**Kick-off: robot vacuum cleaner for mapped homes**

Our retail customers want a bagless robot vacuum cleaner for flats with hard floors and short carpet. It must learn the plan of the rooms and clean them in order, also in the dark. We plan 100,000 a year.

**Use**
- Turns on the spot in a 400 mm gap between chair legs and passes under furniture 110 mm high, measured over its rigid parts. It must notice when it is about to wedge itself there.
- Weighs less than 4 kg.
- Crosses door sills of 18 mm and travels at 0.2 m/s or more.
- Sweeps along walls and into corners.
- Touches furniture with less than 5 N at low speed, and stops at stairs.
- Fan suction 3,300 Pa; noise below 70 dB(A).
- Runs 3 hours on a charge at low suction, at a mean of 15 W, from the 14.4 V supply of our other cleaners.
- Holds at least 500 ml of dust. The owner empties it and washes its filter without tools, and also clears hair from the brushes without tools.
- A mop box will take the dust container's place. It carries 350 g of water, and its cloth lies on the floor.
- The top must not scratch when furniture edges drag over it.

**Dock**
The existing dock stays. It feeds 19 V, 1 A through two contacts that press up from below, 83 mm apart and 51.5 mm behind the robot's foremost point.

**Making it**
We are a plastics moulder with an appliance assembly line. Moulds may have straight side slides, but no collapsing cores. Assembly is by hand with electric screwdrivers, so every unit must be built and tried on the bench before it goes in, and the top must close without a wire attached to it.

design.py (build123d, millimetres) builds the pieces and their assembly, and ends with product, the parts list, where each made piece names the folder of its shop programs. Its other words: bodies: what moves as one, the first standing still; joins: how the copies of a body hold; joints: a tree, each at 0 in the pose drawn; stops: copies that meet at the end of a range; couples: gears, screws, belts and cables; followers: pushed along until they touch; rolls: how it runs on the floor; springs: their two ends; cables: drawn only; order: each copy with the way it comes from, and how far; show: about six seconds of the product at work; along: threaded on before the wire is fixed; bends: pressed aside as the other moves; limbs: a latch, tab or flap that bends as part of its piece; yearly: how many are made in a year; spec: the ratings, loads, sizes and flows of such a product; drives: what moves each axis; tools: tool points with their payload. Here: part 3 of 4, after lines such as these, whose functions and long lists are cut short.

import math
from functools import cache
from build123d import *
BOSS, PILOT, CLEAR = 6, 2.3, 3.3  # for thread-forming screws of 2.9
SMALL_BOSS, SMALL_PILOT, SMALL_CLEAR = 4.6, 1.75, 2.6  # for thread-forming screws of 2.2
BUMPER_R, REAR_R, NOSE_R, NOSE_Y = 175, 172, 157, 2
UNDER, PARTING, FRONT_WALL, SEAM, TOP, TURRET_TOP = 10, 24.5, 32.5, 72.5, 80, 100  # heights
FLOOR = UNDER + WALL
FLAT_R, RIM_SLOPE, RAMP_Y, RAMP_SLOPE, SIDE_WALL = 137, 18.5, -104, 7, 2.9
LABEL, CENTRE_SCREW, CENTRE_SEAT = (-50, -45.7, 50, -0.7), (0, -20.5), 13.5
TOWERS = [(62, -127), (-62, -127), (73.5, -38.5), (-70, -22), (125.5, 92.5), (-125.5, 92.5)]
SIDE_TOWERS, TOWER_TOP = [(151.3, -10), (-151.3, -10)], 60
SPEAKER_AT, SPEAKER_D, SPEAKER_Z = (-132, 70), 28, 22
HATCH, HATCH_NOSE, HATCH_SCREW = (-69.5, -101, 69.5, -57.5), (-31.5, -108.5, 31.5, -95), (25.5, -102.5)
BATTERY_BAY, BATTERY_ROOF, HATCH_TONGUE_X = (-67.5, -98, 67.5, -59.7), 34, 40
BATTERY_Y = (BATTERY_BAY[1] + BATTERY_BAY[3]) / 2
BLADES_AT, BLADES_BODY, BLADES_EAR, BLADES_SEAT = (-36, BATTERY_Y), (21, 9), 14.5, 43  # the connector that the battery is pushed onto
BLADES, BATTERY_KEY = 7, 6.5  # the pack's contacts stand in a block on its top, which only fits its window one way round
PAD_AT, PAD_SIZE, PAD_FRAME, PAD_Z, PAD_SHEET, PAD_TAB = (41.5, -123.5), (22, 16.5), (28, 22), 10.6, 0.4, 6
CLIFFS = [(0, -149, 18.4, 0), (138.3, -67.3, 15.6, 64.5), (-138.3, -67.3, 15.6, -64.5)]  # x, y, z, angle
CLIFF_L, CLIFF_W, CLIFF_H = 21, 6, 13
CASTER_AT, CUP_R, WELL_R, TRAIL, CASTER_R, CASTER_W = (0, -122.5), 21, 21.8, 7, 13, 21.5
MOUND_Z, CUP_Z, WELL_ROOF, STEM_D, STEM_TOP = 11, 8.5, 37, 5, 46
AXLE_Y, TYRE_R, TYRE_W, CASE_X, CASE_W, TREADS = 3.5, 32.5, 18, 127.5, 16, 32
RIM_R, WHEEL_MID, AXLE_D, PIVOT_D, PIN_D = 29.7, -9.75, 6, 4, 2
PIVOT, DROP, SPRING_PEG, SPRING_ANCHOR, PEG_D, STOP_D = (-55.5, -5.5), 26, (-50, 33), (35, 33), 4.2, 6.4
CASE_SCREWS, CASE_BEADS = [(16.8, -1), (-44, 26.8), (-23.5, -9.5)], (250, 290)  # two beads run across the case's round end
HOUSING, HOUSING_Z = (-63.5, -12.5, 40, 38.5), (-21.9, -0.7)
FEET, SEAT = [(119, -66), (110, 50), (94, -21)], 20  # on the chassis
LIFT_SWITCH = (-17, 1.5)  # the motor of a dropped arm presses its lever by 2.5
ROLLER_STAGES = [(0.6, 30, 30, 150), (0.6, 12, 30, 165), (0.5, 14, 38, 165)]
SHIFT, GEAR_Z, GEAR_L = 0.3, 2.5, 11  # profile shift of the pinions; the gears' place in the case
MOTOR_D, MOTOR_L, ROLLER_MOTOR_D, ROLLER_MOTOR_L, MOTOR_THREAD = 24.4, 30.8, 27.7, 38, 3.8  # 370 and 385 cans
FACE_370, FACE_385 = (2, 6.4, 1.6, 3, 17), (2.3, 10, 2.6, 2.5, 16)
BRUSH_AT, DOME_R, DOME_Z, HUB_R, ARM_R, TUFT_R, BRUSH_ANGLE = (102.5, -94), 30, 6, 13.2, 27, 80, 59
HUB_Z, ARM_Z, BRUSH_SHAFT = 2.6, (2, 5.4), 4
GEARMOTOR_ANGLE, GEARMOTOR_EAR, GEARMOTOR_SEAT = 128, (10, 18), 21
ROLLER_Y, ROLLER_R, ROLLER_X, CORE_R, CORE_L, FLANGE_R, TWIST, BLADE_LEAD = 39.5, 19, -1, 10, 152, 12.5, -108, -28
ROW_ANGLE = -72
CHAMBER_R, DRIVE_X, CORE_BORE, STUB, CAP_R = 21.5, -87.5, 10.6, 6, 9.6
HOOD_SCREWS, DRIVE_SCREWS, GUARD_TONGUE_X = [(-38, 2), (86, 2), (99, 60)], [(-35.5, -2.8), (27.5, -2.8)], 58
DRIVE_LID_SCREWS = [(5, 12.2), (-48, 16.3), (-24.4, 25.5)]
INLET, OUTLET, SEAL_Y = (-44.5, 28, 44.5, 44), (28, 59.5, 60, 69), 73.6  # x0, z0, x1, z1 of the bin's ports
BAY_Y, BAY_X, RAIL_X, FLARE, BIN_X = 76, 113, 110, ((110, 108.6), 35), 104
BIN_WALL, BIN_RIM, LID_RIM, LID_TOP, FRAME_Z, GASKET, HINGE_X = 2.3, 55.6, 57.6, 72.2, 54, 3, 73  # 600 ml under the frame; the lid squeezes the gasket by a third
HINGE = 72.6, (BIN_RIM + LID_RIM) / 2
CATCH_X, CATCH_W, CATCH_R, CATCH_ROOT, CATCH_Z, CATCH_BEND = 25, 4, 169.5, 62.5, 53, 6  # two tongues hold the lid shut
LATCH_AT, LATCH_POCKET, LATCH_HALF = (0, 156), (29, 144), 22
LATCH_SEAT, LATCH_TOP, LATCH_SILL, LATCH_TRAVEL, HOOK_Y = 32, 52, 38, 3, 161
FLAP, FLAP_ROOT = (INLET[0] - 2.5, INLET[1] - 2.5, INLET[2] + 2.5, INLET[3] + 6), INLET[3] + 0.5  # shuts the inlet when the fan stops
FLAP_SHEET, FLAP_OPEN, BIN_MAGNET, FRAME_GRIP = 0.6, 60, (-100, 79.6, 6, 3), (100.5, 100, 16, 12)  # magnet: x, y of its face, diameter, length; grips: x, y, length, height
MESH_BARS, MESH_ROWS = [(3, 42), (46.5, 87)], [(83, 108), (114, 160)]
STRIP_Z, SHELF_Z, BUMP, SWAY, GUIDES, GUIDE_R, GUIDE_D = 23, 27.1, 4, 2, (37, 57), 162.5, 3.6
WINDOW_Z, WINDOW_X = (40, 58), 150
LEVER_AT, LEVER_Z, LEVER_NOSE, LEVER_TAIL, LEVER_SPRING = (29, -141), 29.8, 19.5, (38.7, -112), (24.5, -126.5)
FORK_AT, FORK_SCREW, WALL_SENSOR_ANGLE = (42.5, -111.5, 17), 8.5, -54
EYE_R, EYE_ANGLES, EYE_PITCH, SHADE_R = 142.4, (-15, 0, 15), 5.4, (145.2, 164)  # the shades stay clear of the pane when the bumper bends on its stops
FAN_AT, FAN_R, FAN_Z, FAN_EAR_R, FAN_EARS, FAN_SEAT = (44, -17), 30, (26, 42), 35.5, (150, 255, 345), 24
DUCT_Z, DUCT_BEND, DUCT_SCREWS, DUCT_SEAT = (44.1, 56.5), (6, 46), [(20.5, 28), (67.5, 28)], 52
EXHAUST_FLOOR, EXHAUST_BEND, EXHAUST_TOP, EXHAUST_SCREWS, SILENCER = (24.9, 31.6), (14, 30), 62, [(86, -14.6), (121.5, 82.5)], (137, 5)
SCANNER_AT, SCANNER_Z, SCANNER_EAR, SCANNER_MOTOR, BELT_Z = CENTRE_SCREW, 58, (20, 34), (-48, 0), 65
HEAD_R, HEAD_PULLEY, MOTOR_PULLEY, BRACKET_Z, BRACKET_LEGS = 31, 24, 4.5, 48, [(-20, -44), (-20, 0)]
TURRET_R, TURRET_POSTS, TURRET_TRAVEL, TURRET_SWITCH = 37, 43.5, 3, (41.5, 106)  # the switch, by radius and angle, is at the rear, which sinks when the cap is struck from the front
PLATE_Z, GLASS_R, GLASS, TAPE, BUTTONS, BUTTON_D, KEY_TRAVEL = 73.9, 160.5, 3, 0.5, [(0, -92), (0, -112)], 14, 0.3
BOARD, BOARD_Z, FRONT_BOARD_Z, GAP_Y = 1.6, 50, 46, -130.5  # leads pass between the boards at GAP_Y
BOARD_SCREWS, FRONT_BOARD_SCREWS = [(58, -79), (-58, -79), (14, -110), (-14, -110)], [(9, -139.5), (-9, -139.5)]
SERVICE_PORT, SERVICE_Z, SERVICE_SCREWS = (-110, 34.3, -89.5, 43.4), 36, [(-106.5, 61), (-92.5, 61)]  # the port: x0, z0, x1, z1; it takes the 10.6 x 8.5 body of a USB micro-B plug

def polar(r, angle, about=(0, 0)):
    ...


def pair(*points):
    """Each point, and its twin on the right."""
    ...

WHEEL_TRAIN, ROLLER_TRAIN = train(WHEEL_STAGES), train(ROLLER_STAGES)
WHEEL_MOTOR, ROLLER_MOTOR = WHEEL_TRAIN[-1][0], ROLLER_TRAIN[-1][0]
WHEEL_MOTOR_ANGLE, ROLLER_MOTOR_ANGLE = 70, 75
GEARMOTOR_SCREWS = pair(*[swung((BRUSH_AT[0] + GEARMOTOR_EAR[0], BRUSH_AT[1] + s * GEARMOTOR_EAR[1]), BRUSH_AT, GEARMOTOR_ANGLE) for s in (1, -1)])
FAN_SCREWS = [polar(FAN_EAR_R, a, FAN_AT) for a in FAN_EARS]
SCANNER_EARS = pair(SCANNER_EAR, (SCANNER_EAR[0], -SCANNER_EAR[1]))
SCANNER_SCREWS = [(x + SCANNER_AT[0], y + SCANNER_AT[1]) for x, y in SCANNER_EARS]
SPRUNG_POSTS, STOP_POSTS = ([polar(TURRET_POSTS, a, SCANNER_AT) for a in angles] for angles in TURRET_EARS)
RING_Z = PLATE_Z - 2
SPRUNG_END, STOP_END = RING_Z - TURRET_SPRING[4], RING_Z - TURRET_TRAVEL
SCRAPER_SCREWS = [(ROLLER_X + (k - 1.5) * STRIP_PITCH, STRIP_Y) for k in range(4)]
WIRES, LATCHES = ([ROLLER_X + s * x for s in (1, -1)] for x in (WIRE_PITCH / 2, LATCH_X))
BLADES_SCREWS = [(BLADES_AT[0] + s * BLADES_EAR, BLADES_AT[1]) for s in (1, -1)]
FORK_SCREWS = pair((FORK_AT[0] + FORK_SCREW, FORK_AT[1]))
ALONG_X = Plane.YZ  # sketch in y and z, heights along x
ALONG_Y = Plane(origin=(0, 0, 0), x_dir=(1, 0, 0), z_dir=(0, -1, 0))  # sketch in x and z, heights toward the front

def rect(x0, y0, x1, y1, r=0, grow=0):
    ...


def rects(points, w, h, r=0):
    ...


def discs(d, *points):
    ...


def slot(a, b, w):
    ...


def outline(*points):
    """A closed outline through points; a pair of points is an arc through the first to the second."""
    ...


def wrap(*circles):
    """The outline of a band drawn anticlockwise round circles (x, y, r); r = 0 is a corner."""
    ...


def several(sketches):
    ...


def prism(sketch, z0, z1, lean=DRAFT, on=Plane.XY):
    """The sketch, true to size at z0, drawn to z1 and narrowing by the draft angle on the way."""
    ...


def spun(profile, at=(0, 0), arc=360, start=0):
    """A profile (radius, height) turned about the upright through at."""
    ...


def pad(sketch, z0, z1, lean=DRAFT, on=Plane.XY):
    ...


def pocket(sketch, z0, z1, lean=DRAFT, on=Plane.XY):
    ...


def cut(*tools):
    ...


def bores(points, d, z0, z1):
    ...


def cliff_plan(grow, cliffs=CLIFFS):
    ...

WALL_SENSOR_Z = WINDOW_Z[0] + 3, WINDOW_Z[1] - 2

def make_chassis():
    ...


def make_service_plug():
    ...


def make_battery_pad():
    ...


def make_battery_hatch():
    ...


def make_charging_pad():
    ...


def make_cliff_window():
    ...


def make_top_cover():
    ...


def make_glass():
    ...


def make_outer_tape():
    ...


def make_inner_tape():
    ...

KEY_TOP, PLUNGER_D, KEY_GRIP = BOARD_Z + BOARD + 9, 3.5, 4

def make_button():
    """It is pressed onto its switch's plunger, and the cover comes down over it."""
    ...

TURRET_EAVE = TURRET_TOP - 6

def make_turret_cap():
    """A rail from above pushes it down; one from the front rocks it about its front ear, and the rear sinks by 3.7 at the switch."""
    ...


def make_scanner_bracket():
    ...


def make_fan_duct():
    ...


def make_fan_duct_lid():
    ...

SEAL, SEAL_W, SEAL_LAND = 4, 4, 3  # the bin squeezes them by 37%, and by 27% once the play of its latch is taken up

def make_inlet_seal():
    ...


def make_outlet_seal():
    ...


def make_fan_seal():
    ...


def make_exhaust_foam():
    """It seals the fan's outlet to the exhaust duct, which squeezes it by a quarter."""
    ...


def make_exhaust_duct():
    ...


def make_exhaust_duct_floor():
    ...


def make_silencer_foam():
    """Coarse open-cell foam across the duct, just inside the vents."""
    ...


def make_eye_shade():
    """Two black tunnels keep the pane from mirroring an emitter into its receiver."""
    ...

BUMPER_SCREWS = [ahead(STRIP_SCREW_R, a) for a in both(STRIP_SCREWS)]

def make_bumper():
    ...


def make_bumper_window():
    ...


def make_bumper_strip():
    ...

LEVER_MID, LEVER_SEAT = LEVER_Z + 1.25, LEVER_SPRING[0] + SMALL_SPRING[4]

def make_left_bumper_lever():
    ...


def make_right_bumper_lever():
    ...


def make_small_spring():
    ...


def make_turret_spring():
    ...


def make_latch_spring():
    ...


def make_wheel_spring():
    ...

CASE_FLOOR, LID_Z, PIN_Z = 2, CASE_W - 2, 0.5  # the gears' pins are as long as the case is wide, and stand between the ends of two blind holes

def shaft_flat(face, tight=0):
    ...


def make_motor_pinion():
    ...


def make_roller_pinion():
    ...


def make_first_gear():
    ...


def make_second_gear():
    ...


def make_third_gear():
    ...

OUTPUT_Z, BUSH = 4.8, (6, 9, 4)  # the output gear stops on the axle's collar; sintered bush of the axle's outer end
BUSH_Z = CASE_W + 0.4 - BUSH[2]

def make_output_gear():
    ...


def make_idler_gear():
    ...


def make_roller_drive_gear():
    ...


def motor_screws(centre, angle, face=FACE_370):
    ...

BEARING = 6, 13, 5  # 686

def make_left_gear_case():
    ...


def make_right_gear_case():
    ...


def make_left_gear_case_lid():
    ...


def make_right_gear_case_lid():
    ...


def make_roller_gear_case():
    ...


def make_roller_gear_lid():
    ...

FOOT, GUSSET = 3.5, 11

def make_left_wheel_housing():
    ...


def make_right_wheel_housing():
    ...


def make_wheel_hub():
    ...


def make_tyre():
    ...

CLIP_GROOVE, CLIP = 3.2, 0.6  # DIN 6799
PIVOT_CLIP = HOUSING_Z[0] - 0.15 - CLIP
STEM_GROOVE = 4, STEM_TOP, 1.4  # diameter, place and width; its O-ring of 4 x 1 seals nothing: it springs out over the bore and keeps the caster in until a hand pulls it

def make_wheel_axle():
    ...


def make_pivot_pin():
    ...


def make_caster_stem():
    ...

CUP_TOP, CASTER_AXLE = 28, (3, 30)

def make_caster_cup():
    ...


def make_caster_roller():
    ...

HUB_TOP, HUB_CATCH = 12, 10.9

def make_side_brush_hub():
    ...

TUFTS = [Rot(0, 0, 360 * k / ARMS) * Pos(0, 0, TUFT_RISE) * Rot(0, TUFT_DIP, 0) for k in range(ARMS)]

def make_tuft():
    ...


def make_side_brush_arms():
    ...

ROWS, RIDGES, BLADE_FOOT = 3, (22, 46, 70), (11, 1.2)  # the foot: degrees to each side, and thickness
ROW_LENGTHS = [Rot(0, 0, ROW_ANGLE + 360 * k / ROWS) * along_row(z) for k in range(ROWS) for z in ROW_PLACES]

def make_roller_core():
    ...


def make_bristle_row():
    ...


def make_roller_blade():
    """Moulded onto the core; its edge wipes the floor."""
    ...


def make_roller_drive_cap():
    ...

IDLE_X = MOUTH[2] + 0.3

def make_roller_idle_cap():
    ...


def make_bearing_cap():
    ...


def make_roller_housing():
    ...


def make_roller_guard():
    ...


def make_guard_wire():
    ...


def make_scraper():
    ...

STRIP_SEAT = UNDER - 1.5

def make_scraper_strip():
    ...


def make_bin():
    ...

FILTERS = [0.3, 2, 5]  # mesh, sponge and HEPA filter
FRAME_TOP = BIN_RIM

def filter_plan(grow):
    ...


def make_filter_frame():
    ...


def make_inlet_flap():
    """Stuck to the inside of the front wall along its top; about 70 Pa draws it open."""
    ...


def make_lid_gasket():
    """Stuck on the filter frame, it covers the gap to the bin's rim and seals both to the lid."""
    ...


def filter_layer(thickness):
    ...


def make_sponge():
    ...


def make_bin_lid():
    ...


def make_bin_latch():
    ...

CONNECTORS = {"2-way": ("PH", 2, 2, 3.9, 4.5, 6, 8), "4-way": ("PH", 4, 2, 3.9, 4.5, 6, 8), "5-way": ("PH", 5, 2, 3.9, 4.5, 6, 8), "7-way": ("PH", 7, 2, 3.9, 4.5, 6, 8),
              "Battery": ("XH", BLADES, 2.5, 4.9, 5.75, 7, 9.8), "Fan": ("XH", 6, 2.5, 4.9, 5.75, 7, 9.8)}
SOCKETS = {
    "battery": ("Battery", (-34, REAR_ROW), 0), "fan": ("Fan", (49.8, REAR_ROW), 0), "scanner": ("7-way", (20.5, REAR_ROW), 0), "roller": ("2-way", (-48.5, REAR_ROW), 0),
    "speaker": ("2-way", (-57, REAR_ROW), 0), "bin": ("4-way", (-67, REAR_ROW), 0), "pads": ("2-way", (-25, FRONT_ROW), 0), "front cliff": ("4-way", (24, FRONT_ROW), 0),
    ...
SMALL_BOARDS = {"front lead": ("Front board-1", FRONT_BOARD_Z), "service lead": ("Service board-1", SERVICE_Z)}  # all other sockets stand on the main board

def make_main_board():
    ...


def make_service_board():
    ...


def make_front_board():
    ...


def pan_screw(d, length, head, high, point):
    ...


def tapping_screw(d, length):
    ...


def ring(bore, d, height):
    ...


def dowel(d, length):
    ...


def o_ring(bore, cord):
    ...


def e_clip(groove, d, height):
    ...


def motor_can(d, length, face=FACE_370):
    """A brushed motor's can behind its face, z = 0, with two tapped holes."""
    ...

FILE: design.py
def make_wheel_motor():
    with BuildPart() as part:
        motor_can(MOTOR_D, MOTOR_L)
        pad(discs(22), -MOTOR_L - 1.2, -MOTOR_L - 2.4, 0)  # encoder board
        add([prism(rects([(8.5, 0)], 3.4, 11), -MOTOR_L - 2.4, -MOTOR_L - 6.4, 0), prism(rects([(-3.5, 7.2), (-3.5, -7.2)], 3, 1.6), -MOTOR_L - 2.4, -MOTOR_L - 5, 0)])  # socket, Hall sensors
        cut(bores([(0, 0)], PIN_D + 0.06, -40, 2))
    return part.part


def make_wheel_rotor():
    with BuildPart() as part:
        add([bores([(0, 0)], PIN_D, -MOTOR_L - 5.4, GEAR_Z + 4), bores([(0, 0)], 12, -MOTOR_L - 5.4, -MOTOR_L - 2.9)])  # shaft and magnet disc
        pocket(shaft_flat(FACE_370), GEAR_Z, GEAR_Z + 4, 0)
    return part.part


ROLLER_PINION_Z = GEAR_Z + 2.3


def make_roller_motor():
    with BuildPart() as part:
        motor_can(ROLLER_MOTOR_D, ROLLER_MOTOR_L, FACE_385)
        cut(bores([(0, 0)], FACE_385[0] + 0.06, -40, 3))
    return part.part


def make_roller_rotor():
    with BuildPart() as part:
        add(bores([(0, 0)], FACE_385[0], -ROLLER_MOTOR_L - 1, ROLLER_PINION_Z + 4))
        pocket(shaft_flat(FACE_385), ROLLER_PINION_Z, ROLLER_PINION_Z + 4, 0)
    return part.part


GEARMOTOR_Z, GEARMOTOR_OFFSET = (HUB_TOP + 1, 25), 16
GEARMOTOR_TOP = GEARMOTOR_Z[1] + MOTOR_L


def make_side_gearmotor():
    ears = [(GEARMOTOR_EAR[0], s * GEARMOTOR_EAR[1]) for s in (1, -1)]
    with BuildPart() as part:
        pad(wrap((0, 0, 10.5), (GEARMOTOR_OFFSET, 0, 13)), *GEARMOTOR_Z, 0)
        pad(slot(*ears, 7.4) - discs(CLEAR, *ears), GEARMOTOR_SEAT, GEARMOTOR_SEAT + 2, 0)
        add(bores([(GEARMOTOR_OFFSET, 0)], MOTOR_D, GEARMOTOR_Z[1], GEARMOTOR_TOP))
        add([bores([(GEARMOTOR_OFFSET, 0)], 6.4, GEARMOTOR_TOP, GEARMOTOR_TOP + 1.5), prism(rects([(GEARMOTOR_OFFSET, s * 8) for s in (1, -1)], 2, 0.5), GEARMOTOR_TOP, GEARMOTOR_TOP + 2, 0)])
        cut(bores([(0, 0)], 6.08, GEARMOTOR_Z[0], GEARMOTOR_Z[1] - 2))
    return part.part


def make_side_gearmotor_shaft():
    with BuildPart() as part:
        add([bores([(0, 0)], 6, HUB_TOP, GEARMOTOR_Z[1] - 2.1), prism(rects([(0, 0)], BRUSH_SHAFT, BRUSH_SHAFT), HUB_TOP, HUB_Z + 1.2, 0), bores([(0, 0)], 3.4, HUB_Z + 0.3, HUB_Z + 2)])
        pocket(rects(pair((BRUSH_SHAFT / 2, 0)), 1, BRUSH_SHAFT), HUB_CATCH - 0.2, HUB_TOP, 0)  # notches
    return part.part


FAN_OUTLET, FAN_MOUNT = (36, 10, FAN_R), 6


def make_fan():
    z0, z1 = FAN_Z
    x, y0, y1 = FAN_OUTLET
    ears = [polar(FAN_EAR_R, a) for a in FAN_EARS]
    with BuildPart() as part:
        pad(discs(2 * FAN_R) + rect(0, y0, x, y1 - 0.2), z0, z1, 0)
        add([prism(several([slot((0, 0), ear, 9) for ear in ears]) - discs(5, *ears), z0, z0 + 2, 0), bores([(0, 0)], 36, z0 - 9, z0), bores([(0, 0)], 40, z0 - 10.6, z0 - 9)])  # ears, motor, driver board
        cut(prism(discs(2 * FAN_R - 3) + rect(0, y0 + 1.5, x, y1 - 1.7), z0 + 1.5, z1 - 1.5, 0), bores([(0, 0)], 25, z1 - 2, z1), bores([(0, 0)], 3.06, z0 - 8, z0 + 2))
    return part.part


def make_fan_impeller():
    z0, z1 = FAN_Z
    with BuildPart() as part:
        add([bores([(0, 0)], 3, z0 - 7.9, z0 + 3), spun(outline((0, z0 + 2.2), (25, z0 + 2.2), (25, z0 + 3.2), (6, z0 + 3.2), (2, z0 + 8), (0, z0 + 8)))])
        with PolarLocations(0, 9):
            add(prism(outline((11, 0), ((19, -3), (22.6, -10)), (22, -10.4), ((18.4, -3.6), (11, -0.8))), z0 + 3, z1 - 2.4, 0))
    return part.part


def make_fan_mount():
    with BuildPart() as part:
        add(spun(outline((1.5, 0), (4, 0), (4, 2), (2.5, 2), (2.5, 4), (4, 4), (4, FAN_MOUNT), (1.5, FAN_MOUNT))))
    return part.part


SCANNER_BEARING, SCANNER_DECK, SCANNER_MOTOR_L = (25, 37, 7), SCANNER_Z + 2, 11  # 6805
RACE_Z = SCANNER_DECK + 2


def make_scanner_base():
    r, angle = TURRET_SWITCH
    shelf = lambda r0: Rot(0, 0, angle) * rect(r0, -6.8, r + 3.4, 6.8)
    with BuildPart() as part:
        plan = wrap((0, 0, 35), (*SCANNER_MOTOR, 14)) + shelf(30) + several([slot((0, 0), ear, 8) for ear in SCANNER_EARS])
        pad(plan - discs(CLEAR, *SCANNER_EARS) - discs(3.2, *motor_screws(SCANNER_MOTOR, 90)) - discs(13, SCANNER_MOTOR), SCANNER_Z, SCANNER_DECK, 0)
        add([bores([(0, 0)], 28.4, SCANNER_DECK, RACE_Z), bores([(0, 0)], SCANNER_BEARING[0], RACE_Z, RACE_Z + SCANNER_BEARING[2]),
             prism(shelf(r - 3.2), SCANNER_DECK, SCANNER_DECK + 0.5, 0), prism(rect(-6, -26, 6, -20), SCANNER_Z, SCANNER_Z - 4, 0)])  # spigot, switch board, socket
    return part.part


def grooved(r):
    return [(r + 1, BELT_Z - 2), (r + 1, BELT_Z - 1.1), (r, BELT_Z - 1.1), (r, BELT_Z + 1.1), (r + 1, BELT_Z + 1.1), (r + 1, BELT_Z + 2)]


LASER_Z = (TOP + 2 + TURRET_EAVE) / 2


def make_scanner_head():
    bore, top, seat = SCANNER_BEARING[1] / 2 - 0.015, TURRET_EAVE - 0.5, RACE_Z + SCANNER_BEARING[2]
    with BuildPart() as part:
        add(spun(outline((bore, BELT_Z - 2), *grooved(HEAD_PULLEY), (HEAD_R, seat), (HEAD_R, top - 1), (HEAD_R - 1, top), (0, top), (0, seat + 1), (bore - 2, seat + 1), (bore - 2, seat), (bore, seat))))
        cut(prism(discs(7, (-11, LASER_Z)) + discs(9, (11, LASER_Z)), 24, 33, 0, ALONG_Y))  # laser and camera
    return part.part


def make_scanner_motor():
    with BuildPart() as part:
        motor_can(MOTOR_D, SCANNER_MOTOR_L - 1.4)
        cut(bores([(0, 0)], PIN_D + 0.06, -8, 2))
    return part.part


def make_scanner_pulley():
    with BuildPart() as part:
        add(spun(outline((0, SCANNER_Z - 7.9), (PIN_D / 2, SCANNER_Z - 7.9), (PIN_D / 2, BELT_Z - 2), *grooved(MOTOR_PULLEY), (0, BELT_Z + 2))))
    return part.part


def make_scanner_belt():  # stretched by a twelfth over its pulleys
    loop = lambda t: wrap((0, 0, HEAD_PULLEY + t), (*SCANNER_MOTOR, MOTOR_PULLEY + t))
    with BuildPart() as part:
        pad(loop(1) - loop(0), BELT_Z - 1, BELT_Z + 1, 0)
    return part.part


SWITCH = 12.8, 6.5, 5.8  # subminiature microswitch


def make_microswitch():
    with BuildPart() as part:
        pad(rect(-SWITCH[0] / 2, 0, SWITCH[0] / 2, SWITCH[1]) - discs(2, *pair((3.25, 1.5))), 0, SWITCH[2], 0)
    return part.part


def make_microswitch_lever():
    with BuildPart() as part:
        pad(outline((-6, SWITCH[1]), (-4.5, SWITCH[1]), (7, 10.6), (6.9, 10.9), (-4.55, SWITCH[1] + 0.3), (-6, SWITCH[1] + 0.3)), 1, SWITCH[2] - 1, 0)
    return part.part


def make_bumper_fork():
    with BuildPart() as part:
        pad(rects([(0, 0)], 5, 12.4), 0, 9.4, 0)
        pad(slot((0, 0), (FORK_SCREW, 0), 5.4) - discs(SMALL_CLEAR, (FORK_SCREW, 0)), 1.5, 3, 0)
        pocket(rects([(0, 0)], 8, 5.4), 3, 10, 0)
    return part.part


def make_cliff_sensor():
    with BuildPart() as part:
        pad(cliff_plan(-1.1, [(0, 0, 0, 0)]), 5, CLIFF_H, 0)
        add([spun(outline((0, 1.2), ((1.06, 1.64), (1.5, 2.7)), (1.5, 5), (0, 5)), at) for at in pair((4.6, 0))])  # emitter and receiver
    return part.part


def make_wall_sensor():
    with BuildPart() as part:
        pad(rect(-7.97, -158, 7.97, -150), *WALL_SENSOR_Z, 0)
        cut(prism(discs(3, *pair((2.5, WINDOW_Z[0] + 9))), 157, 159, 0, ALONG_Y))
    return part.part


def block(x, y, z, r=0):
    with BuildPart() as part:
        pad(rects([(0, 0)], x, y, r), 0, z, 0)
    return part.part


BATTERY, BLADE_DEPTH = (133, 37.4, 19.5), 5
BATTERY_TOP = FLOOR + 0.6 + BATTERY[2]


def blades(x, grow=0):
    return rects([(x + 2.5 * (k - (BLADES - 1) / 2), 0) for k in range(BLADES)], 0.6 + 2 * grow, 4 + 2 * grow)


def make_battery():
    top, block = BATTERY[2] + BATTERY_KEY, rects([(BLADES_AT[0], 0)], *BLADES_BODY, 1.5)
    with BuildPart() as part:
        pad(rect(-BATTERY[1] / 2, 0, BATTERY[1] / 2, BATTERY[2], 8), -BATTERY[0] / 2, BATTERY[0] / 2, 0, ALONG_X)
        # The block of its contacts, clear of the cells, with a funnel for each blade
        add([prism(block, BATTERY[2], top - 1, 0), prism(block, top - 1, top, 45)])
        cut(prism(blades(BLADES_AT[0]), top, top - BLADE_DEPTH - 0.6, 0), prism(blades(BLADES_AT[0], 0.5), top, top - 0.9, 30))
    return part.part


def make_battery_connector():
    ears, face = pair((BLADES_EAR, 0)), BATTERY_TOP + BATTERY_KEY + 0.6
    with BuildPart() as part:
        pad(rects([(0, 0)], *BLADES_BODY), face, BLADES_SEAT + 1.5, 0)
        pad(slot(*ears, 5.4) - discs(SMALL_CLEAR, *ears), BLADES_SEAT, BLADES_SEAT + 1.5, 0)
        pad(blades(0), face, face - 0.6 - BLADE_DEPTH, 0)
    return part.part

def make_speaker():
    r = SPEAKER_D / 2
    with BuildPart() as part:
        add(spun(outline((0, 0), (r, 0), (r, 5), (r - 1.5, 5), (4, 3), (0, 4))))
    return part.part


def make_key_switch():
    with BuildPart() as part:
        pad(rects([(0, 0)], 6, 6), 0, 3.5, 0)
        cut(bores([(0, 0)], PLUNGER_D + 0.06, 2.5 - KEY_TRAVEL, 3.5))
    return part.part


def socket_plan(kind, inset):
    _, ways, pitch, beyond, width, *_ = CONNECTORS[kind]
    return rects([(0, 0)], (ways - 1) * pitch + beyond - 2 * inset, width - 2 * inset)


def plug_room(kind, tight=0):
    """The plug's body, with the key that lets it in one way round."""
    _, ways, pitch, _, width, *_ = CONNECTORS[kind]
    return socket_plan(kind, 0.6 - tight) + rect((1 - ways) * pitch / 2, 0, (ways - 1) * pitch / 2, width / 2)


def socket(kind):
    height = CONNECTORS[kind][5]
    with BuildPart() as part:
        pad(socket_plan(kind, 0), 0, height, 0)
        pocket(plug_room(kind), 1.5, height, 0)
    return part.part


def plug(kind):
    height, mated = CONNECTORS[kind][5:]
    with BuildPart() as part:
        pad(plug_room(kind, 0.01), 1.5, height, 0)
        pad(socket_plan(kind, 0), height, mated, 0)
    return part.part


def make_hepa_filter():
    with BuildPart() as part:
        pad(filter_plan(0.5), 0, FILTERS[2], 0)  # its foam edge is squeezed by the frame
        pocket(rects([(x, 120) for x in range(-84, 85, 4)], 2.6, 90) & filter_plan(-2), FILTERS[2], 0.6, 0)  # pleats
        pad(rects([(48, MESH_ROWS[0][0] - 1.2)], 16, 0.6), FILTERS[2], FILTERS[2] + 5, 0)  # pull tab
    return part.part


# ---------------------------------------------------------------- assembly
SIDES, UP, DOWN = (1, -1), Rot(180, 0, 0), Location()  # UP: a screw that is driven upward
MODULE = {s: Pos(s * CASE_X, AXLE_Y, TYRE_R) * ALONG_X.location for s in SIDES}
DRIVE = Pos(DRIVE_X, ROLLER_Y, ROLLER_R) * ALONG_X.location
ROLLER = Pos(ROLLER_X, ROLLER_Y, ROLLER_R) * ALONG_X.location
BRUSH = {s: Pos(s * BRUSH_AT[0], BRUSH_AT[1]) * Rot(0, 0, BRUSH_ANGLE if s > 0 else 180 - BRUSH_ANGLE) for s in SIDES}
SCANNER = Pos(*SCANNER_AT)
CASTER_AXIS = Pos(CASTER_AT[0], CASTER_AT[1] + TRAIL, CASTER_R) * ALONG_X.location
CLIFF_PLACES = [Pos(x, y, z) * Rot(0, 0, angle) for x, y, z, angle in CLIFFS]
SWITCH_PLACES = [MODULE[s] * Pos(*LIFT_SWITCH, s * (HOUSING_Z[0] - SWITCH[2] / 2)) * Rot(0, 0, 90) * Pos(0, 0, -SWITCH[2] / 2) for s in SIDES]
SWITCH_PLACES.append(SCANNER * Pos(*polar(*TURRET_SWITCH), SCANNER_DECK + 0.5) * Rot(0, 0, TURRET_SWITCH[1] - 90) * Rot(90, 0, 0) * Pos(0, 0, -SWITCH[2] / 2))
MAGNET_Z, WASHER = FRAME_TOP + BIN_MAGNET[2] / 2, 0.5
LEVER_TOP = LEVER_Z + 5.3
BATTERY_PAD_X = 56
DROP_Y, FERRITE = -54, (9, 14, 6)  # where leads go down behind the battery; bore, outside and height of their rings
FERRITES = [(-49, DROP_Y - 1), (50.5, DROP_Y - 1)]


def in_case(frame, side, at=(0, 0), z=0, phase=0):
    """A place on a shaft of a gear case, with z pointing outboard."""
    return frame * Pos(*at) * Rot(0, 0, phase) * (UP if side < 0 else DOWN) * Pos(0, 0, z)


def in_modules(points=((0, 0),), z=0, phase=0):
    return [in_case(MODULE[s], s, at, z, phase) for s in SIDES for at in points]


def wheel_shaft(k, z=GEAR_Z):
    return in_modules([WHEEL_TRAIN[k][0]], z, WHEEL_TRAIN[k][1])


def roller_shaft(k, z=GEAR_Z):
    return in_case(DRIVE, -1, ROLLER_TRAIN[k][0], z, ROLLER_TRAIN[k][1])


def level(points, z, way=DOWN):
    return [Pos(x, y, z) * way for x, y in points]


def board_of(name):
    return SMALL_BOARDS.get(name, ("Main board-1", BOARD_Z))


def socket_place(name):
    _, at, angle = SOCKETS[name]
    return Pos(*at, BOARD + board_of(name)[1]) * Rot(0, 0, angle)


def of_kind(kind):
    return [name for name in SOCKETS if SOCKETS[name][0] == kind]


if __name__ == "__main__":
    screw, long_screw, small_screw = tapping_screw(2.9, 9.5), tapping_screw(2.9, 13), tapping_screw(2.2, 6.5)
    motor_screw, washer, gear_pin = pan_screw(3, 5, 5.6, 2.4, (0.35, 0.36)), ring(3.2, 7, WASHER), dowel(PIN_D, CASE_W)
    inner_ring, outer_ring = ring(BEARING[0], 8.2, BEARING[2]), ring(8.3, BEARING[1], BEARING[2])
    pinion, first_gear, second_gear, third_gear, output_gear = make_motor_pinion(), make_first_gear(), make_second_gear(), make_third_gear(), make_output_gear()
    wheel_motor, wheel_rotor, axle, hub, tyre, pivot_pin = make_wheel_motor(), make_wheel_rotor(), make_wheel_axle(), make_wheel_hub(), make_tyre(), make_pivot_pin()
    gearmotor, gearmotor_shaft, brush_hub, brush_arms, brush_tuft = make_side_gearmotor(), make_side_gearmotor_shaft(), make_side_brush_hub(), make_side_brush_arms(), make_tuft()
    pad_piece, cliff_window, cliff_sensor, fork, switch, switch_lever = make_charging_pad(), make_cliff_window(), make_cliff_sensor(), make_bumper_fork(), make_microswitch(), make_microswitch_lever()
    bristles, blade, wire, mount, button, key = make_bristle_row(), make_roller_blade(), make_guard_wire(), make_fan_mount(), make_button(), make_key_switch()
    small_spring, wheel_spring, pivot_clip, plunger = make_small_spring(), make_wheel_spring(), e_clip(CLIP_GROOVE, 7, CLIP), ring(0, PLUNGER_D, KEY_TOP - BOARD_Z - BOARD - 2.5)
    sockets, plugs = ({kind: shape(kind) for kind in CONNECTORS} for shape in (socket, plug))
    assembly = Compound(children=[
        Location() * make_chassis(),  # Chassis-1
        Location() * make_battery_hatch(),  # Battery hatch-1
        *[at * small_screw for at in level(pair(HATCH_SCREW), UNDER + 1, UP)],  # Hatch screw
        Pos(0, BATTERY_Y, BATTERY_TOP - BATTERY[2]) * make_battery(),  # Battery-1
        Pos(*BLADES_AT) * make_battery_connector(),  # Battery connector-1
        *[at * small_screw for at in level(BLADES_SCREWS, BLADES_SEAT + 1.5)],  # Connector screw
        *[at * make_battery_pad() for at in level(pair((BATTERY_PAD_X, BATTERY_Y)), BATTERY_TOP)],  # Battery pad
        *[at * pad_piece for at in level(pair(PAD_AT), PAD_Z - PAD_SHEET)],  # Charging pad
        *[at * cliff_window for at in CLIFF_PLACES],  # Cliff window
        *[at * cliff_sensor for at in CLIFF_PLACES],  # Cliff sensor
        Pos(*SPEAKER_AT, SPEAKER_Z) * make_speaker(),  # Speaker-1
        Pos(BIN_MAGNET[0], BAY_Y - SIDE_WALL + 0.645, MAGNET_Z) * Rot(90, 0, 0) * block(10, 8, 3),  # Bin sensor-1
        Pos(*CASTER_AT) * make_caster_cup(),  # Caster cup-1
        Pos(*CASTER_AT) * make_caster_stem(),  # Caster stem-1
        Pos(*CASTER_AT, STEM_TOP + 0.5) * o_ring(STEM_GROOVE[0], 1),  # Stem ring-1
        CASTER_AXIS * make_caster_roller(),  # Caster roller-1
        CASTER_AXIS * Pos(0, 0, -CASTER_AXLE[1] / 2) * dowel(*CASTER_AXLE),  # Caster axle-1
        MODULE[1] * make_left_wheel_housing(),  # Left wheel housing-1
        MODULE[-1] * make_right_wheel_housing(),  # Right wheel housing-1
        *[at * screw for at in level(pair(*FEET), SEAT + FOOT + 0.06)],  # Module screw
        MODULE[1] * make_left_gear_case(),  # Left gear case-1
        MODULE[-1] * make_right_gear_case(),  # Right gear case-1
        MODULE[1] * make_left_gear_case_lid(),  # Left gear case lid-1
        MODULE[-1] * make_right_gear_case_lid(),  # Right gear case lid-1
        *[at * small_screw for at in in_modules(CASE_SCREWS, CASE_W) + [in_case(DRIVE, -1, p, CASE_W) for p in DRIVE_LID_SCREWS]],  # Case screw
        *[at * wheel_motor for at in in_modules([WHEEL_MOTOR], 0, WHEEL_MOTOR_ANGLE)],  # Wheel motor
        *[at * wheel_rotor for at in wheel_shaft(4, 0)],  # Wheel motor rotor
        *[at * motor_screw for at in in_modules(motor_screws(WHEEL_MOTOR, WHEEL_MOTOR_ANGLE), CASE_FLOOR)],  # Motor screw
        *[in_case(DRIVE, -1, p, CASE_FLOOR) * pan_screw(2.5, 5, 5, 2.1, (0.3, 0.31)) for p in motor_screws(ROLLER_MOTOR, ROLLER_MOTOR_ANGLE, FACE_385)],  # Roller motor screw
        *[SCANNER * at * motor_screw for at in level(motor_screws(SCANNER_MOTOR, 90), SCANNER_DECK)],  # Motor screw
        *[at * pinion for at in wheel_shaft(4)],  # Motor pinion
        roller_shaft(3, ROLLER_PINION_Z) * make_roller_pinion(),  # Roller pinion-1
        *[at * first_gear for at in wheel_shaft(3)],  # First gear
        *[at * second_gear for at in wheel_shaft(2) + [roller_shaft(2, GEAR_Z + GEAR_L) * UP]],  # Second gear
        *[at * third_gear for at in wheel_shaft(1)],  # Third gear
        *[at * output_gear for at in wheel_shaft(0)],  # Output gear
        *[at * gear_pin for at in in_modules([c for c, _ in WHEEL_TRAIN[1:4]], PIN_Z) + [roller_shaft(k, PIN_Z) for k in (1, 2)]],  # Gear pin
        *[at * axle for at in in_modules()],  # Wheel axle
        *[at * ring(BUSH[0] + 0.06, *BUSH[1:]) for at in in_modules(z=BUSH_Z)],  # Axle bush
        *[at * inner_ring for at in in_modules(z=-BEARING[2]) + [ROLLER * Pos(0, 0, IDLE_X - ROLLER_X)]],  # Bearing inner ring
        *[at * outer_ring for at in in_modules(z=-BEARING[2]) + [ROLLER * Pos(0, 0, IDLE_X - ROLLER_X)]],  # Bearing outer ring
        *[at * hub for at in in_modules(z=WHEEL_MID)],  # Wheel hub
        *[MODULE[s] * Pos(0, 0, s * WHEEL_MID) * tyre for s in SIDES],  # Tyre
        *[at * pivot_pin for at in in_modules([PIVOT])],  # Pivot pin
        *[at * pivot_clip for at in in_modules([PIVOT], PIVOT_CLIP + 0.02, 180)],  # Pivot clip
        *[MODULE[s] * Pos(SPRING_PEG[0] + PEG_D / 2, SPRING_PEG[1], s * CASE_W / 2) * Rot(0, 90, 0) * wheel_spring for s in SIDES],  # Wheel spring
        *[at * switch for at in SWITCH_PLACES],  # Microswitch
        *[at * switch_lever for at in SWITCH_PLACES],  # Microswitch lever
        *[Pos(s * BRUSH_AT[0], BRUSH_AT[1]) * Rot(0, 0, 90 + s * (GEARMOTOR_ANGLE - 90)) * gearmotor for s in SIDES],  # Side gearmotor
        *[BRUSH[s] * gearmotor_shaft for s in SIDES],  # Side gearmotor shaft
        *[at * screw for at in level(GEARMOTOR_SCREWS, GEARMOTOR_SEAT + 2)],  # Gearmotor screw
        *[BRUSH[s] * brush_hub for s in SIDES],  # Side brush hub
        *[BRUSH[s] * brush_arms for s in SIDES],  # Side brush arms
        *[BRUSH[s] * at * brush_tuft for s in SIDES for at in TUFTS],  # Side brush tuft
        Location() * make_roller_housing(),  # Roller housing-1
        *[at * screw for at in level(HOOD_SCREWS, SEAT + 2)],  # Roller housing screw
        DRIVE * make_roller_gear_case(),  # Roller gear case-1
        DRIVE * make_roller_gear_lid(),  # Roller gear lid-1
        *[in_case(DRIVE, -1, p, CASE_FLOOR) * small_screw for p in DRIVE_SCREWS],  # Roller drive screw
        in_case(DRIVE, -1, ROLLER_MOTOR, 0, ROLLER_MOTOR_ANGLE) * make_roller_motor(),  # Roller motor-1
        roller_shaft(3, 0) * make_roller_rotor(),  # Roller motor rotor-1
        roller_shaft(1) * make_idler_gear(),  # Idler gear-1
        roller_shaft(0, 0) * make_roller_drive_gear(),  # Roller drive gear-1
        ROLLER * make_roller_core(),  # Roller core-1
        *[ROLLER * at * bristles for at in ROW_LENGTHS],  # Bristle row
        *[ROLLER * Rot(0, 0, ROW_ANGLE + BLADE_LEAD + 360 * k / ROWS) * blade for k in range(ROWS)],  # Roller blade
        ROLLER * UP * Pos(0, 0, CORE_L / 2) * make_roller_drive_cap(),  # Roller drive cap-1
        ROLLER * Pos(0, 0, CORE_L / 2) * make_roller_idle_cap(),  # Roller idle cap-1
        ROLLER * Pos(0, 0, IDLE_X - ROLLER_X) * make_bearing_cap(),  # Bearing cap-1
        Location() * make_roller_guard(),  # Roller guard-1
        *[Pos(x, 0, 0) * wire for x in WIRES],  # Guard wire
        Location() * make_scraper(),  # Scraper-1
        Location() * make_scraper_strip(),  # Scraper strip-1
        *[at * small_screw for at in level(SCRAPER_SCREWS, STRIP_SEAT, UP)],  # Scraper screw
        Pos(0, SEAL_Y + SEAL) * ALONG_Y.location * make_inlet_seal(),  # Inlet seal-1
        Pos(0, SEAL_Y + SEAL) * ALONG_Y.location * make_outlet_seal(),  # Outlet seal-1
        Pos(*FAN_AT) * make_fan(),  # Fan-1
        Pos(*FAN_AT) * make_fan_impeller(),  # Fan impeller-1
        *[at * mount for at in level(FAN_SCREWS, FAN_SEAT)],  # Fan mount
        *[at * long_screw for at in level(FAN_SCREWS, FAN_SEAT + FAN_MOUNT)],  # Fan screw
        Pos(*FAN_AT, FAN_Z[1]) * make_fan_seal(),  # Fan seal-1
        Pos(FAN_AT[0] + FAN_OUTLET[0], FAN_AT[1] + sum(FAN_OUTLET[1:]) / 2, sum(FAN_Z) / 2) * ALONG_X.location * make_exhaust_foam(),  # Exhaust foam-1
        Location() * make_exhaust_duct(),  # Exhaust duct-1
        Location() * make_exhaust_duct_floor(),  # Exhaust duct floor-1
        Pos(SILENCER[0], 0) * ALONG_X.location * make_silencer_foam(),  # Silencer foam-1
        *[Pos(*at, z + 2) * screw for at, z in zip(EXHAUST_SCREWS, EXHAUST_FLOOR)],  # Exhaust screw
        Location() * make_fan_duct(),  # Fan duct-1
        Location() * make_fan_duct_lid(),  # Fan duct lid-1
        *[at * screw for at in level(DUCT_SCREWS, DUCT_SEAT + 2)],  # Duct screw
        Location() * make_scanner_bracket(),  # Scanner bracket-1
        *[at * screw for at in level(BRACKET_LEGS, SEAT + 2) + level([CENTRE_SCREW], CENTRE_SEAT, UP)],  # Bracket screw
        SCANNER * make_scanner_base(),  # Scanner base-1
        SCANNER * make_scanner_head(),  # Scanner head-1
        SCANNER * Pos(0, 0, RACE_Z) * ring(SCANNER_BEARING[0], 28.8, SCANNER_BEARING[2]),  # Scanner bearing inner ring-1
        SCANNER * Pos(0, 0, RACE_Z) * ring(28.9, *SCANNER_BEARING[1:]),  # Scanner bearing outer ring-1
        SCANNER * Pos(*SCANNER_MOTOR, SCANNER_Z) * Rot(0, 0, 90) * make_scanner_motor(),  # Scanner motor-1
        SCANNER * Pos(*SCANNER_MOTOR) * make_scanner_pulley(),  # Scanner pulley-1
        SCANNER * make_scanner_belt(),  # Scanner belt-1
        *[at * screw for at in level(SCANNER_SCREWS, SCANNER_DECK)],  # Scanner screw
        Pos(0, 0, BOARD_Z) * make_main_board(),  # Main board-1
        *[at * screw for at in level(BOARD_SCREWS, BOARD_Z + BOARD)],  # Board screw
        *[at * key for at in level(BUTTONS, BOARD_Z + BOARD)],  # Key switch
        *[at * plunger for at in level(BUTTONS, BOARD_Z + BOARD + 2.5)],  # Key plunger
        Pos(0, 0, FRONT_BOARD_Z) * make_front_board(),  # Front board-1
        *[at * small_screw for at in level(FRONT_BOARD_SCREWS, FRONT_BOARD_Z + BOARD)],  # Front board screw
        *[Pos(0, 0, FRONT_BOARD_Z + BOARD) * Rot(0, 0, angle) * make_eye_shade() for angle in EYE_ANGLES],  # Eye shade
        Pos(0, 0, SERVICE_Z) * make_service_board(),  # Service board-1
        *[at * small_screw for at in level(SERVICE_SCREWS, SERVICE_Z + BOARD)],  # Service board screw
        Pos(0, BAY_Y) * ALONG_Y.location * make_service_plug(),  # Service plug-1
        *[at * ring(*FERRITE) for at in level(FERRITES, BATTERY_ROOF + 2)],  # Ferrite ring
        *[socket_place(name) * sockets["2-way"] for name in of_kind("2-way")],  # 2-way socket
        *[socket_place(name) * plugs["2-way"] for name in of_kind("2-way")],  # 2-way plug
        *[socket_place(name) * sockets["4-way"] for name in of_kind("4-way")],  # 4-way socket
        *[socket_place(name) * plugs["4-way"] for name in of_kind("4-way")],  # 4-way plug
        *[socket_place(name) * sockets["5-way"] for name in of_kind("5-way")],  # 5-way socket
        *[socket_place(name) * plugs["5-way"] for name in of_kind("5-way")],  # 5-way plug
        *[socket_place(name) * sockets["7-way"] for name in of_kind("7-way")],  # 7-way socket
        *[socket_place(name) * plugs["7-way"] for name in of_kind("7-way")],  # 7-way plug
        *[socket_place(name) * sockets["Battery"] for name in of_kind("Battery")],  # Battery socket
        *[socket_place(name) * plugs["Battery"] for name in of_kind("Battery")],  # Battery plug
        *[socket_place(name) * sockets["Fan"] for name in of_kind("Fan")],  # Fan socket
        *[socket_place(name) * plugs["Fan"] for name in of_kind("Fan")],  # Fan plug
        Location() * make_left_bumper_lever(),  # Left bumper lever-1
        Location() * make_right_bumper_lever(),  # Right bumper lever-1
        *[Pos(s * LEVER_SPRING[0], LEVER_SPRING[1], LEVER_MID) * Rot(0, s * 90, 0) * small_spring for s in SIDES],  # Bumper spring
        *[at * washer for at in level(pair(LEVER_AT), LEVER_TOP) + level(SPRUNG_POSTS, SPRUNG_END, UP) + level(STOP_POSTS, STOP_END, UP) + level([LATCH_AT], LATCH_SEAT - 2, UP)],  # Washer
        *[at * small_screw for at in level(pair(LEVER_AT), LEVER_TOP + WASHER)],  # Lever screw
        *[Pos(s * FORK_AT[0], *FORK_AT[1:]) * Rot(0, 0, 90 - s * 90) * fork for s in SIDES],  # Bumper fork
        *[at * small_screw for at in level(FORK_SCREWS, FORK_AT[2] + 3)],  # Fork screw
        Location() * make_bumper(),  # Bumper-1
        Location() * make_bumper_window(),  # Bumper window-1
        Location() * make_bumper_strip(),  # Bumper strip-1
        *[at * small_screw for at in level(BUMPER_SCREWS, STRIP_Z - 1.4, UP)],  # Strip screw
        Location() * make_top_cover(),  # Top cover-1
        *[at * screw for at in level(TOWERS + SIDE_TOWERS, TOWER_TOP - 2, UP)],  # Cover screw
        Pos(0, 0, TOP - GLASS) * make_glass(),  # Glass-1
        Pos(0, 0, TOP - GLASS - TAPE) * make_outer_tape(),  # Outer tape-1
        SCANNER * Pos(0, 0, TOP - GLASS - TAPE) * make_inner_tape(),  # Inner tape-1
        *[at * button for at in level(BUTTONS, 0)],  # Button
        SCANNER * make_turret_cap(),  # Turret cap-1
        *[at * make_turret_spring() for at in level(SPRUNG_POSTS, SPRUNG_END)],  # Turret spring
        *[at * small_screw for at in level(SPRUNG_POSTS, SPRUNG_END - WASHER, UP) + level(STOP_POSTS, STOP_END - WASHER, UP)],  # Turret screw
        Rot(0, 0, WALL_SENSOR_ANGLE) * make_wall_sensor(),  # Wall sensor-1
        Location() * make_bin(),  # Bin-1
        Location() * make_bin_lid(),  # Bin lid-1
        *[Pos(s * HINGE_X - 7, *HINGE) * ALONG_X.location * dowel(PIN_D, 14) for s in SIDES],  # Hinge pin
        Location() * make_filter_frame(),  # Filter frame-1
        Pos(0, 0, FRAME_TOP) * make_lid_gasket(),  # Lid gasket-1
        Pos(*BIN_MAGNET[:2], MAGNET_Z) * Rot(-90, 0, 0) * ring(0, *BIN_MAGNET[2:]),  # Bin magnet-1
        Pos(0, BAY_Y + BIN_WALL + FLAP_SHEET, BIN_RIM) * Rot(90.5, 0, 0) * make_inlet_flap(),  # Inlet flap-1
        Pos(0, 0, FRAME_TOP) * filter_layer(FILTERS[0]),  # Mesh-1
        Pos(0, 0, FRAME_TOP + FILTERS[0]) * make_sponge(),  # Sponge-1
        Pos(0, 0, FRAME_TOP + sum(FILTERS[:2])) * make_hepa_filter(),  # HEPA filter-1
        Location() * make_bin_latch(),  # Bin latch-1
        Pos(*LATCH_AT, LATCH_SEAT) * make_latch_spring(),  # Latch spring-1
        Pos(*LATCH_AT, LATCH_SEAT - 2 - WASHER) * UP * screw,  # Latch screw-1
    ])


# ---------------------------------------------------------------- product
X, Y, Z = [1, 0, 0], [0, 1, 0], [0, 0, 1]
BELOW, RIGHT, FRONT = [0, 0, -1], [-1, 0, 0], [0, -1, 0]
HANDS = ((1, "left", 1), (2, "right", -1))  # copy number, name, side
BLACK, GLOSS, BLUE, WHITE = "#2e2d33 plastic", "#141416 plastic", "#45bdee plastic", "white plastic"


def copies(name, first, last=None):
    return [f"{name}-{k}" for k in (range(first, last + 1) if last else range(1, first + 1))]


def made(material, finish, *names, **more):
    return {name: {"folder": name.lower().replace(" ", "_"), "material": material, "finish": finish, **more} for name in names}


def unit(name, **parts):
    return {piece.replace("_", " "): {"bought": name, "material": material, "finish": finish, "grams": grams, **(more[0] if more else {})} for piece, (material, finish, grams, *more) in parts.items()}


def standard(name, *pieces):
    return {piece: {"bought": name} for piece in pieces}


def put(pieces, way=Z, travel=90, **more):
    return {"put": [pieces] if isinstance(pieces, str) else pieces, "from": way, "travel": travel, **more}


def first(piece):
    return {"put": [piece]}


def group(name, *steps):
    return {"group": name, "steps": list(steps)}


def hinge(name, on, at, axis, **more):
    return {"name": name, "type": "hinge", "on": on, "moves": name, "at": list(at), "axis": axis, **more}


def slide(name, on, at, axis, travel, **more):
    return {"name": name, "type": "slide", "on": on, "moves": name, "at": list(at), "axis": axis, "range": [0, travel], **more}


def in_module(side, at, z=CASE_W / 2):
    return [side * (CASE_X + z), AXLE_Y + at[0], TYRE_R + at[1]]


def in_drive(at, z=CASE_W / 2):
    return [DRIVE_X - z, ROLLER_Y + at[0], ROLLER_R + at[1]]


def meshes(bodies, gears, stages):
    return [{"follows": bodies[k + 1], "drive": bodies[k], "ratio": -wheel / pinion, "between": [gears[k + 1], gears[k]]} for k, (_, pinion, wheel, _) in enumerate(stages)]


def tapped(face, pitch):
    return {"threads": [{"male": False, "d": face[3], "pitch": pitch, "from": [x, y, 0], "to": [x, y, -MOTOR_THREAD]} for x, y in motor_screws((0, 0), 0, face)]}


M3_HOLES = tapped(FACE_370, 0.5)
pieces = {
    **made("ABS", BLACK, "Chassis", "Battery hatch", "Roller housing", "Roller guard", "Scraper strip", "Bumper strip"),
    **made("PA6", BLACK, "Roller gear case", "Roller gear lid"),
    **made("ABS", GLOSS, "Top cover", "Bumper", "Turret cap", "Left wheel housing", "Right wheel housing", "Scanner bracket", "Fan duct", "Fan duct lid", "Wheel hub"),  # top cover and turret cap, like the buttons, get a UV-cured hard coat
    **made("ABS", BLACK, "Exhaust duct", "Exhaust duct floor", "Eye shade"),
    **made("PC-ABS", GLOSS, "Left gear case", "Right gear case", "Left gear case lid", "Right gear case lid"),
    **made("acetal (POM)", WHITE, "Motor pinion", "Roller pinion", "First gear", "Second gear", "Third gear", "Output gear", "Idler gear", "Roller drive gear", "Left bumper lever", "Right bumper lever"),
    **made("acetal (POM)", BLUE, "Caster cup", "Roller drive cap", "Roller idle cap"),
    **made("ABS", BLUE, "Side brush hub", "Roller core", "Filter frame"),
    **made("ABS", "#4a4a55 plastic", "Bin latch", "Bearing cap"),
    **made("PA6", GLOSS, "Caster roller"),
    **made("PC", "#b4bcc8 clear", "Bin", "Bin lid"), **made("PC", "clear", "Cliff window"),
    **made("PC", "#1c1418 plastic", "Bumper window"),
    **made("PC", "#9a9aa0 plastic", "Button"),
    **made("TPU", "#66666a rubber", "Tyre"),
    **made("TPU", "black rubber", "Side brush arms", "Service plug"),
    **made("TPU", "#38383c rubber", "Roller blade"),
    **made("rubber EPDM", "#38383c rubber", "Scraper", "Inlet flap"),
    **made("foam", "black foam", "Inlet seal", "Outlet seal", "Fan seal", "Lid gasket", "Exhaust foam", "Silencer foam", "Outer tape", "Inner tape", "Battery pad"),
    **made("foam", "light grey foam", "Sponge"),
    **made("brass C260", "nickel", "Charging pad", set=True),
    **made("cold-heading steel C10C", "zinc steel", "Wheel axle", "Pivot pin", "Caster stem"),
    **made("stainless steel 304", "stainless steel", "Guard wire"),
    **made("spring steel", "steel", "Wheel spring", "Latch spring", "Turret spring"),
    **made("spring steel", "steel", "Bumper spring", folder="small_spring"),
    **made("FR4", "green", "Main board", "Front board", "Service board"),
    **standard("TAPPING 2.9x9.5", "Module screw", "Gearmotor screw", "Roller housing screw", "Duct screw", "Exhaust screw", "Bracket screw", "Scanner screw", "Board screw", "Cover screw", "Latch screw"),
    **standard("TAPPING 2.2x6.5", "Hatch screw", "Case screw", "Roller drive screw", "Scraper screw", "Front board screw", "Service board screw", "Lever screw", "Fork screw", "Strip screw", "Turret screw", "Connector screw"),
    **standard("TAPPING 2.9x13", "Fan screw"), **standard("ISO7089 M3", "Washer"),
    **standard("ISO7045 M3x5", "Motor screw"), **standard("ISO7045 M2.5x5", "Roller motor screw"),  # with a locking patch on the thread
    **standard("ISO2338 2x16", "Gear pin"), **standard("ISO2338 3x30", "Caster axle"), **standard("DIN6799 3.2", "Pivot clip"), **standard("ORING 4x1", "Stem ring"),
    **standard("BEARING 686", "Bearing inner ring", "Bearing outer ring"), **standard("BEARING 6805", "Scanner bearing inner ring", "Scanner bearing outer ring"), **standard("MAGNET 6x3", "Bin magnet"),
    **unit("brushed DC motor 370, 14.4 V 3 W 4700 rpm, with suppression capacitors and magnetic encoder", Wheel_motor=("steel", "zinc steel", 58, M3_HOLES), Wheel_motor_rotor=("steel", "steel", 2.5)),
    **unit("brushed DC motor 385, 14.4 V 9 W 6800 rpm, with suppression capacitors", Roller_motor=("steel", "zinc steel", 82, tapped(FACE_385, 0.45)), Roller_motor_rotor=("steel", "steel", 1.1)),
    **unit("DC gear motor 370, 14.4 V 2 W, 25:1, 300 rpm, with suppression capacitors", Side_gearmotor=("steel", "zinc steel", 76), Side_gearmotor_shaft=("steel", "steel", 3.5)),
    **unit("brushless fan motor 14.4 V 46 W 3300 Pa in its scroll, with driver and speed signal", Fan=("steel", WHITE, 150), Fan_impeller=("PBT-GF30", "grey plastic", 6)),
    **unit("brushed DC motor 300, 5 V 0.5 W 1600 rpm, with pulley and suppression capacitors", Scanner_motor=("steel", "zinc steel", 22, M3_HOLES), Scanner_pulley=("acetal (POM)", WHITE, 1)),
    # Base, head, bearing, motor and belt of the scanner are bought as one module
    **unit("base of a 360 degree laser scanner, 5 V, with slotted encoder ring, inductive supply and optical link", Scanner_base=("PC-ABS", GLOSS, 55)),
    **unit("head of a 360 degree laser scanner (lidar), class 1", Scanner_head=("PC-ABS", GLOSS, 70)),
    **unit("rubber belt 2 x 1", Scanner_belt=("rubber", "black rubber", 0.5)),
    **unit("lithium-ion battery 14.4 V 3.5 Ah 8 A, 4 x 18650, with protection board and thermistor", Battery=("lithium-ion cells", "#1f5fd0 plastic", 210)),
    **unit("blade connector, 7 ways at 2.5, 5 A a blade", Battery_connector=("brass", GLOSS, 4)),
    **unit("subminiature lever microswitch 30 V 0.1 A", Microswitch=("PBT-GF30", GLOSS, 0.6), Microswitch_lever=("stainless spring steel 301", "stainless steel", 0.1, {"flexible": True})),
    **unit("tactile switch 6 x 6 x 9, 24 V 50 mA", Key_switch=("PA6", GLOSS, 0.2), Key_plunger=("PA6", GLOSS, 0.07)),

    **unit("slotted optical sensor 3.3 V", Bumper_fork=("PC", GLOSS, 1)),
    **unit("reflective infrared cliff sensor 3.3 V", Cliff_sensor=("PC", "#8a8a8a plastic", 1)),
    **unit("time-of-flight distance sensor 3.3 V", Wall_sensor=("PC", GLOSS, 2)),
    **unit("Hall sensor module 3.3 V", Bin_sensor=("FR4", "green", 0.5)),
    **unit("speaker 28 mm, 8 ohm 1 W", Speaker=("steel", GLOSS, 8)),
    **unit("oil-filled sintered bronze bush 6 x 9 x 4", Axle_bush=("sintered bronze", "bronze", 1)),
    **unit("knurled steel pin 2 x 14", Hinge_pin=("steel", "zinc steel", 0.35)),
    **unit("split ferrite ring 14 x 9 x 6, clipped shut round its leads", Ferrite_ring=("ferrite", "dark grey paint", 2.6)),
    **unit("rubber grommet 3 x 5 x 8 with a steel sleeve", Fan_mount=("rubber", "black rubber", 0.3)),
    **unit("toughened glass 3 mm, cut to size, black on the back", Glass=("glass", "#08080a paint", 557)),
    **unit("nylon bristle tuft 60 mm", Side_brush_tuft=("PA6", GLOSS, 0.4, {"flexible": True})),
    **unit("nylon bristle tufts 2 x 13, with their staples", Bristle_row=("PA6", GLOSS, 0.7, {"flexible": True})),
    **unit("woven nylon filter mesh", Mesh=("fabric", "light grey fabric", 1.5)),
    **{f"{kind} {half}": {"bought": f"JST {series} {what}, {ways} ways", "material": "PA6", "finish": WHITE, "grams": round(0.1 * ways, 1)}
       for kind, (series, ways, *_) in CONNECTORS.items() for half, what in (("socket", "upright socket"), ("plug", "keyed plug"))},
    **unit("washable pleated HEPA filter with a foam edge", HEPA_filter=("fabric", "white fabric", 22)),
}

SOCKET_COPY, PLUG_COPY = ({name: f"{kind} {half}-{of_kind(kind).index(name) + 1}" for name, (kind, *_) in SOCKETS.items()} for half in ("socket", "plug"))

bodies = {
    "frame": ["Chassis-1"],
    "caster": ["Caster cup-1", "Caster stem-1", "Stem ring-1", "Caster axle-1"],
    "caster roller": ["Caster roller-1"],
    "roller": ["Roller core-1", *copies("Bristle row", len(ROW_LENGTHS)), *copies("Roller blade", ROWS), "Roller drive cap-1", "Roller idle cap-1", "Bearing inner ring-3", "Roller drive gear-1"],
    "roller idler": ["Idler gear-1"], "roller first gear": ["Second gear-3"], "roller rotor": ["Roller motor rotor-1", "Roller pinion-1"],
    "fan": ["Fan impeller-1"],
    "scanner": ["Scanner head-1", "Scanner bearing outer ring-1"], "scanner pulley": ["Scanner pulley-1"],
    "bumper": ["Bumper-1", "Bumper window-1", "Bumper strip-1", *copies("Strip screw", len(BUMPER_SCREWS))],
    "turret cap": ["Turret cap-1"],
    "home button": ["Button-1", "Key plunger-1"], "start button": ["Button-2", "Key plunger-2"],
    "bin": ["Bin-1", *copies("Hinge pin", 2), "Filter frame-1", "Lid gasket-1", "Inlet flap-1", "Bin magnet-1", "Mesh-1", "Sponge-1", "HEPA filter-1", "Latch spring-1"],
    "bin lid": ["Bin lid-1"], "bin latch": ["Bin latch-1", "Latch screw-1", "Washer-7"],
}
LID_OPEN, BIN_OUT = 122.8, 130  # so far out, the lid leans on the top cover; in the hand it folds right over
CATCHES_FREE = {f"{hand} lid catch": CATCH_BEND for _, hand, _ in HANDS}
joints = [
    hinge("caster", "frame", (*CASTER_AT, WELL_ROOF + 4), Z),
    hinge("caster roller", "caster", CASTER_AXIS.position, X),
    hinge("roller", "frame", ROLLER.position, X),
    *[hinge(name, "frame", in_drive(centre), X) for name, (centre, _) in zip(("roller idler", "roller first gear", "roller rotor"), ROLLER_TRAIN[1:])],
    hinge("fan", "frame", (*FAN_AT, FAN_Z[0]), Z),
    hinge("scanner", "frame", (*SCANNER_AT, BELT_Z), Z),
    hinge("scanner pulley", "frame", (SCANNER_AT[0] + SCANNER_MOTOR[0], SCANNER_AT[1], BELT_Z), Z),
    slide("bumper", "frame", (0, -GUIDE_R, PARTING), Y, BUMP),  # it also floats sideways by SWAY, along the flanks of its windows
    slide("turret cap", "frame", (*SCANNER_AT, RING_Z), BELOW, TURRET_TRAVEL),  # it also rocks on its posts
    *[slide(name, "frame", (*at, TOP), BELOW, KEY_TRAVEL, holds_by=[f"Key plunger-{k}", f"Key switch-{k}"]) for k, name, at in zip((1, 2), ("home button", "start button"), BUTTONS)],
    slide("bin", "frame", (0, BAY_Y, PARTING), Y, BIN_OUT, comes_out=True, after={"bin latch": LATCH_TRAVEL}),
    slide("bin latch", "bin", (*LATCH_AT, LATCH_SEAT), BELOW, LATCH_TRAVEL),
    hinge("bin lid", "bin", (0, *HINGE), X, range=[0, LID_OPEN], after={"bin latch": LATCH_TRAVEL, "bin": BIN_OUT, **CATCHES_FREE}, holds_by=["Bin lid-1", "Bin-1"]),
]
limbs = [{"name": f"{hand} lid catch", "of": "Bin lid-1", "box": [[side * CATCH_X - 2.3, 162, CATCH_Z - 4], [side * CATCH_X + 2.3, REAR_R, CATCH_ROOT - 0.3]],
          "at": [side * CATCH_X, CATCH_R - 2.6, CATCH_ROOT - 0.3], "axis": RIGHT, "range": [0, CATCH_BEND]} for _, hand, side in HANDS]
limbs.append({"name": "inlet flap", "of": "Inlet flap-1", "box": [[FLAP[0] - 1, FLAP[1] - BIN_RIM - 1, -1], [FLAP[2] + 1, FLAP_ROOT - BIN_RIM, FLAP_SHEET + 1]],
              "at": [0, BAY_Y + BIN_WALL + FLAP_SHEET, FLAP_ROOT], "axis": X, "range": [0, FLAP_OPEN]})
couples = [
    *meshes(["roller", "roller idler", "roller first gear", "roller rotor"], ["Roller drive gear-1", "Idler gear-1", "Second gear-3", "Roller pinion-1"], ROLLER_STAGES),
    {"follows": "scanner pulley", "drive": "scanner", "between": ["Scanner pulley-1", "Scanner head-1"], "belt": "Scanner belt-1"},
]
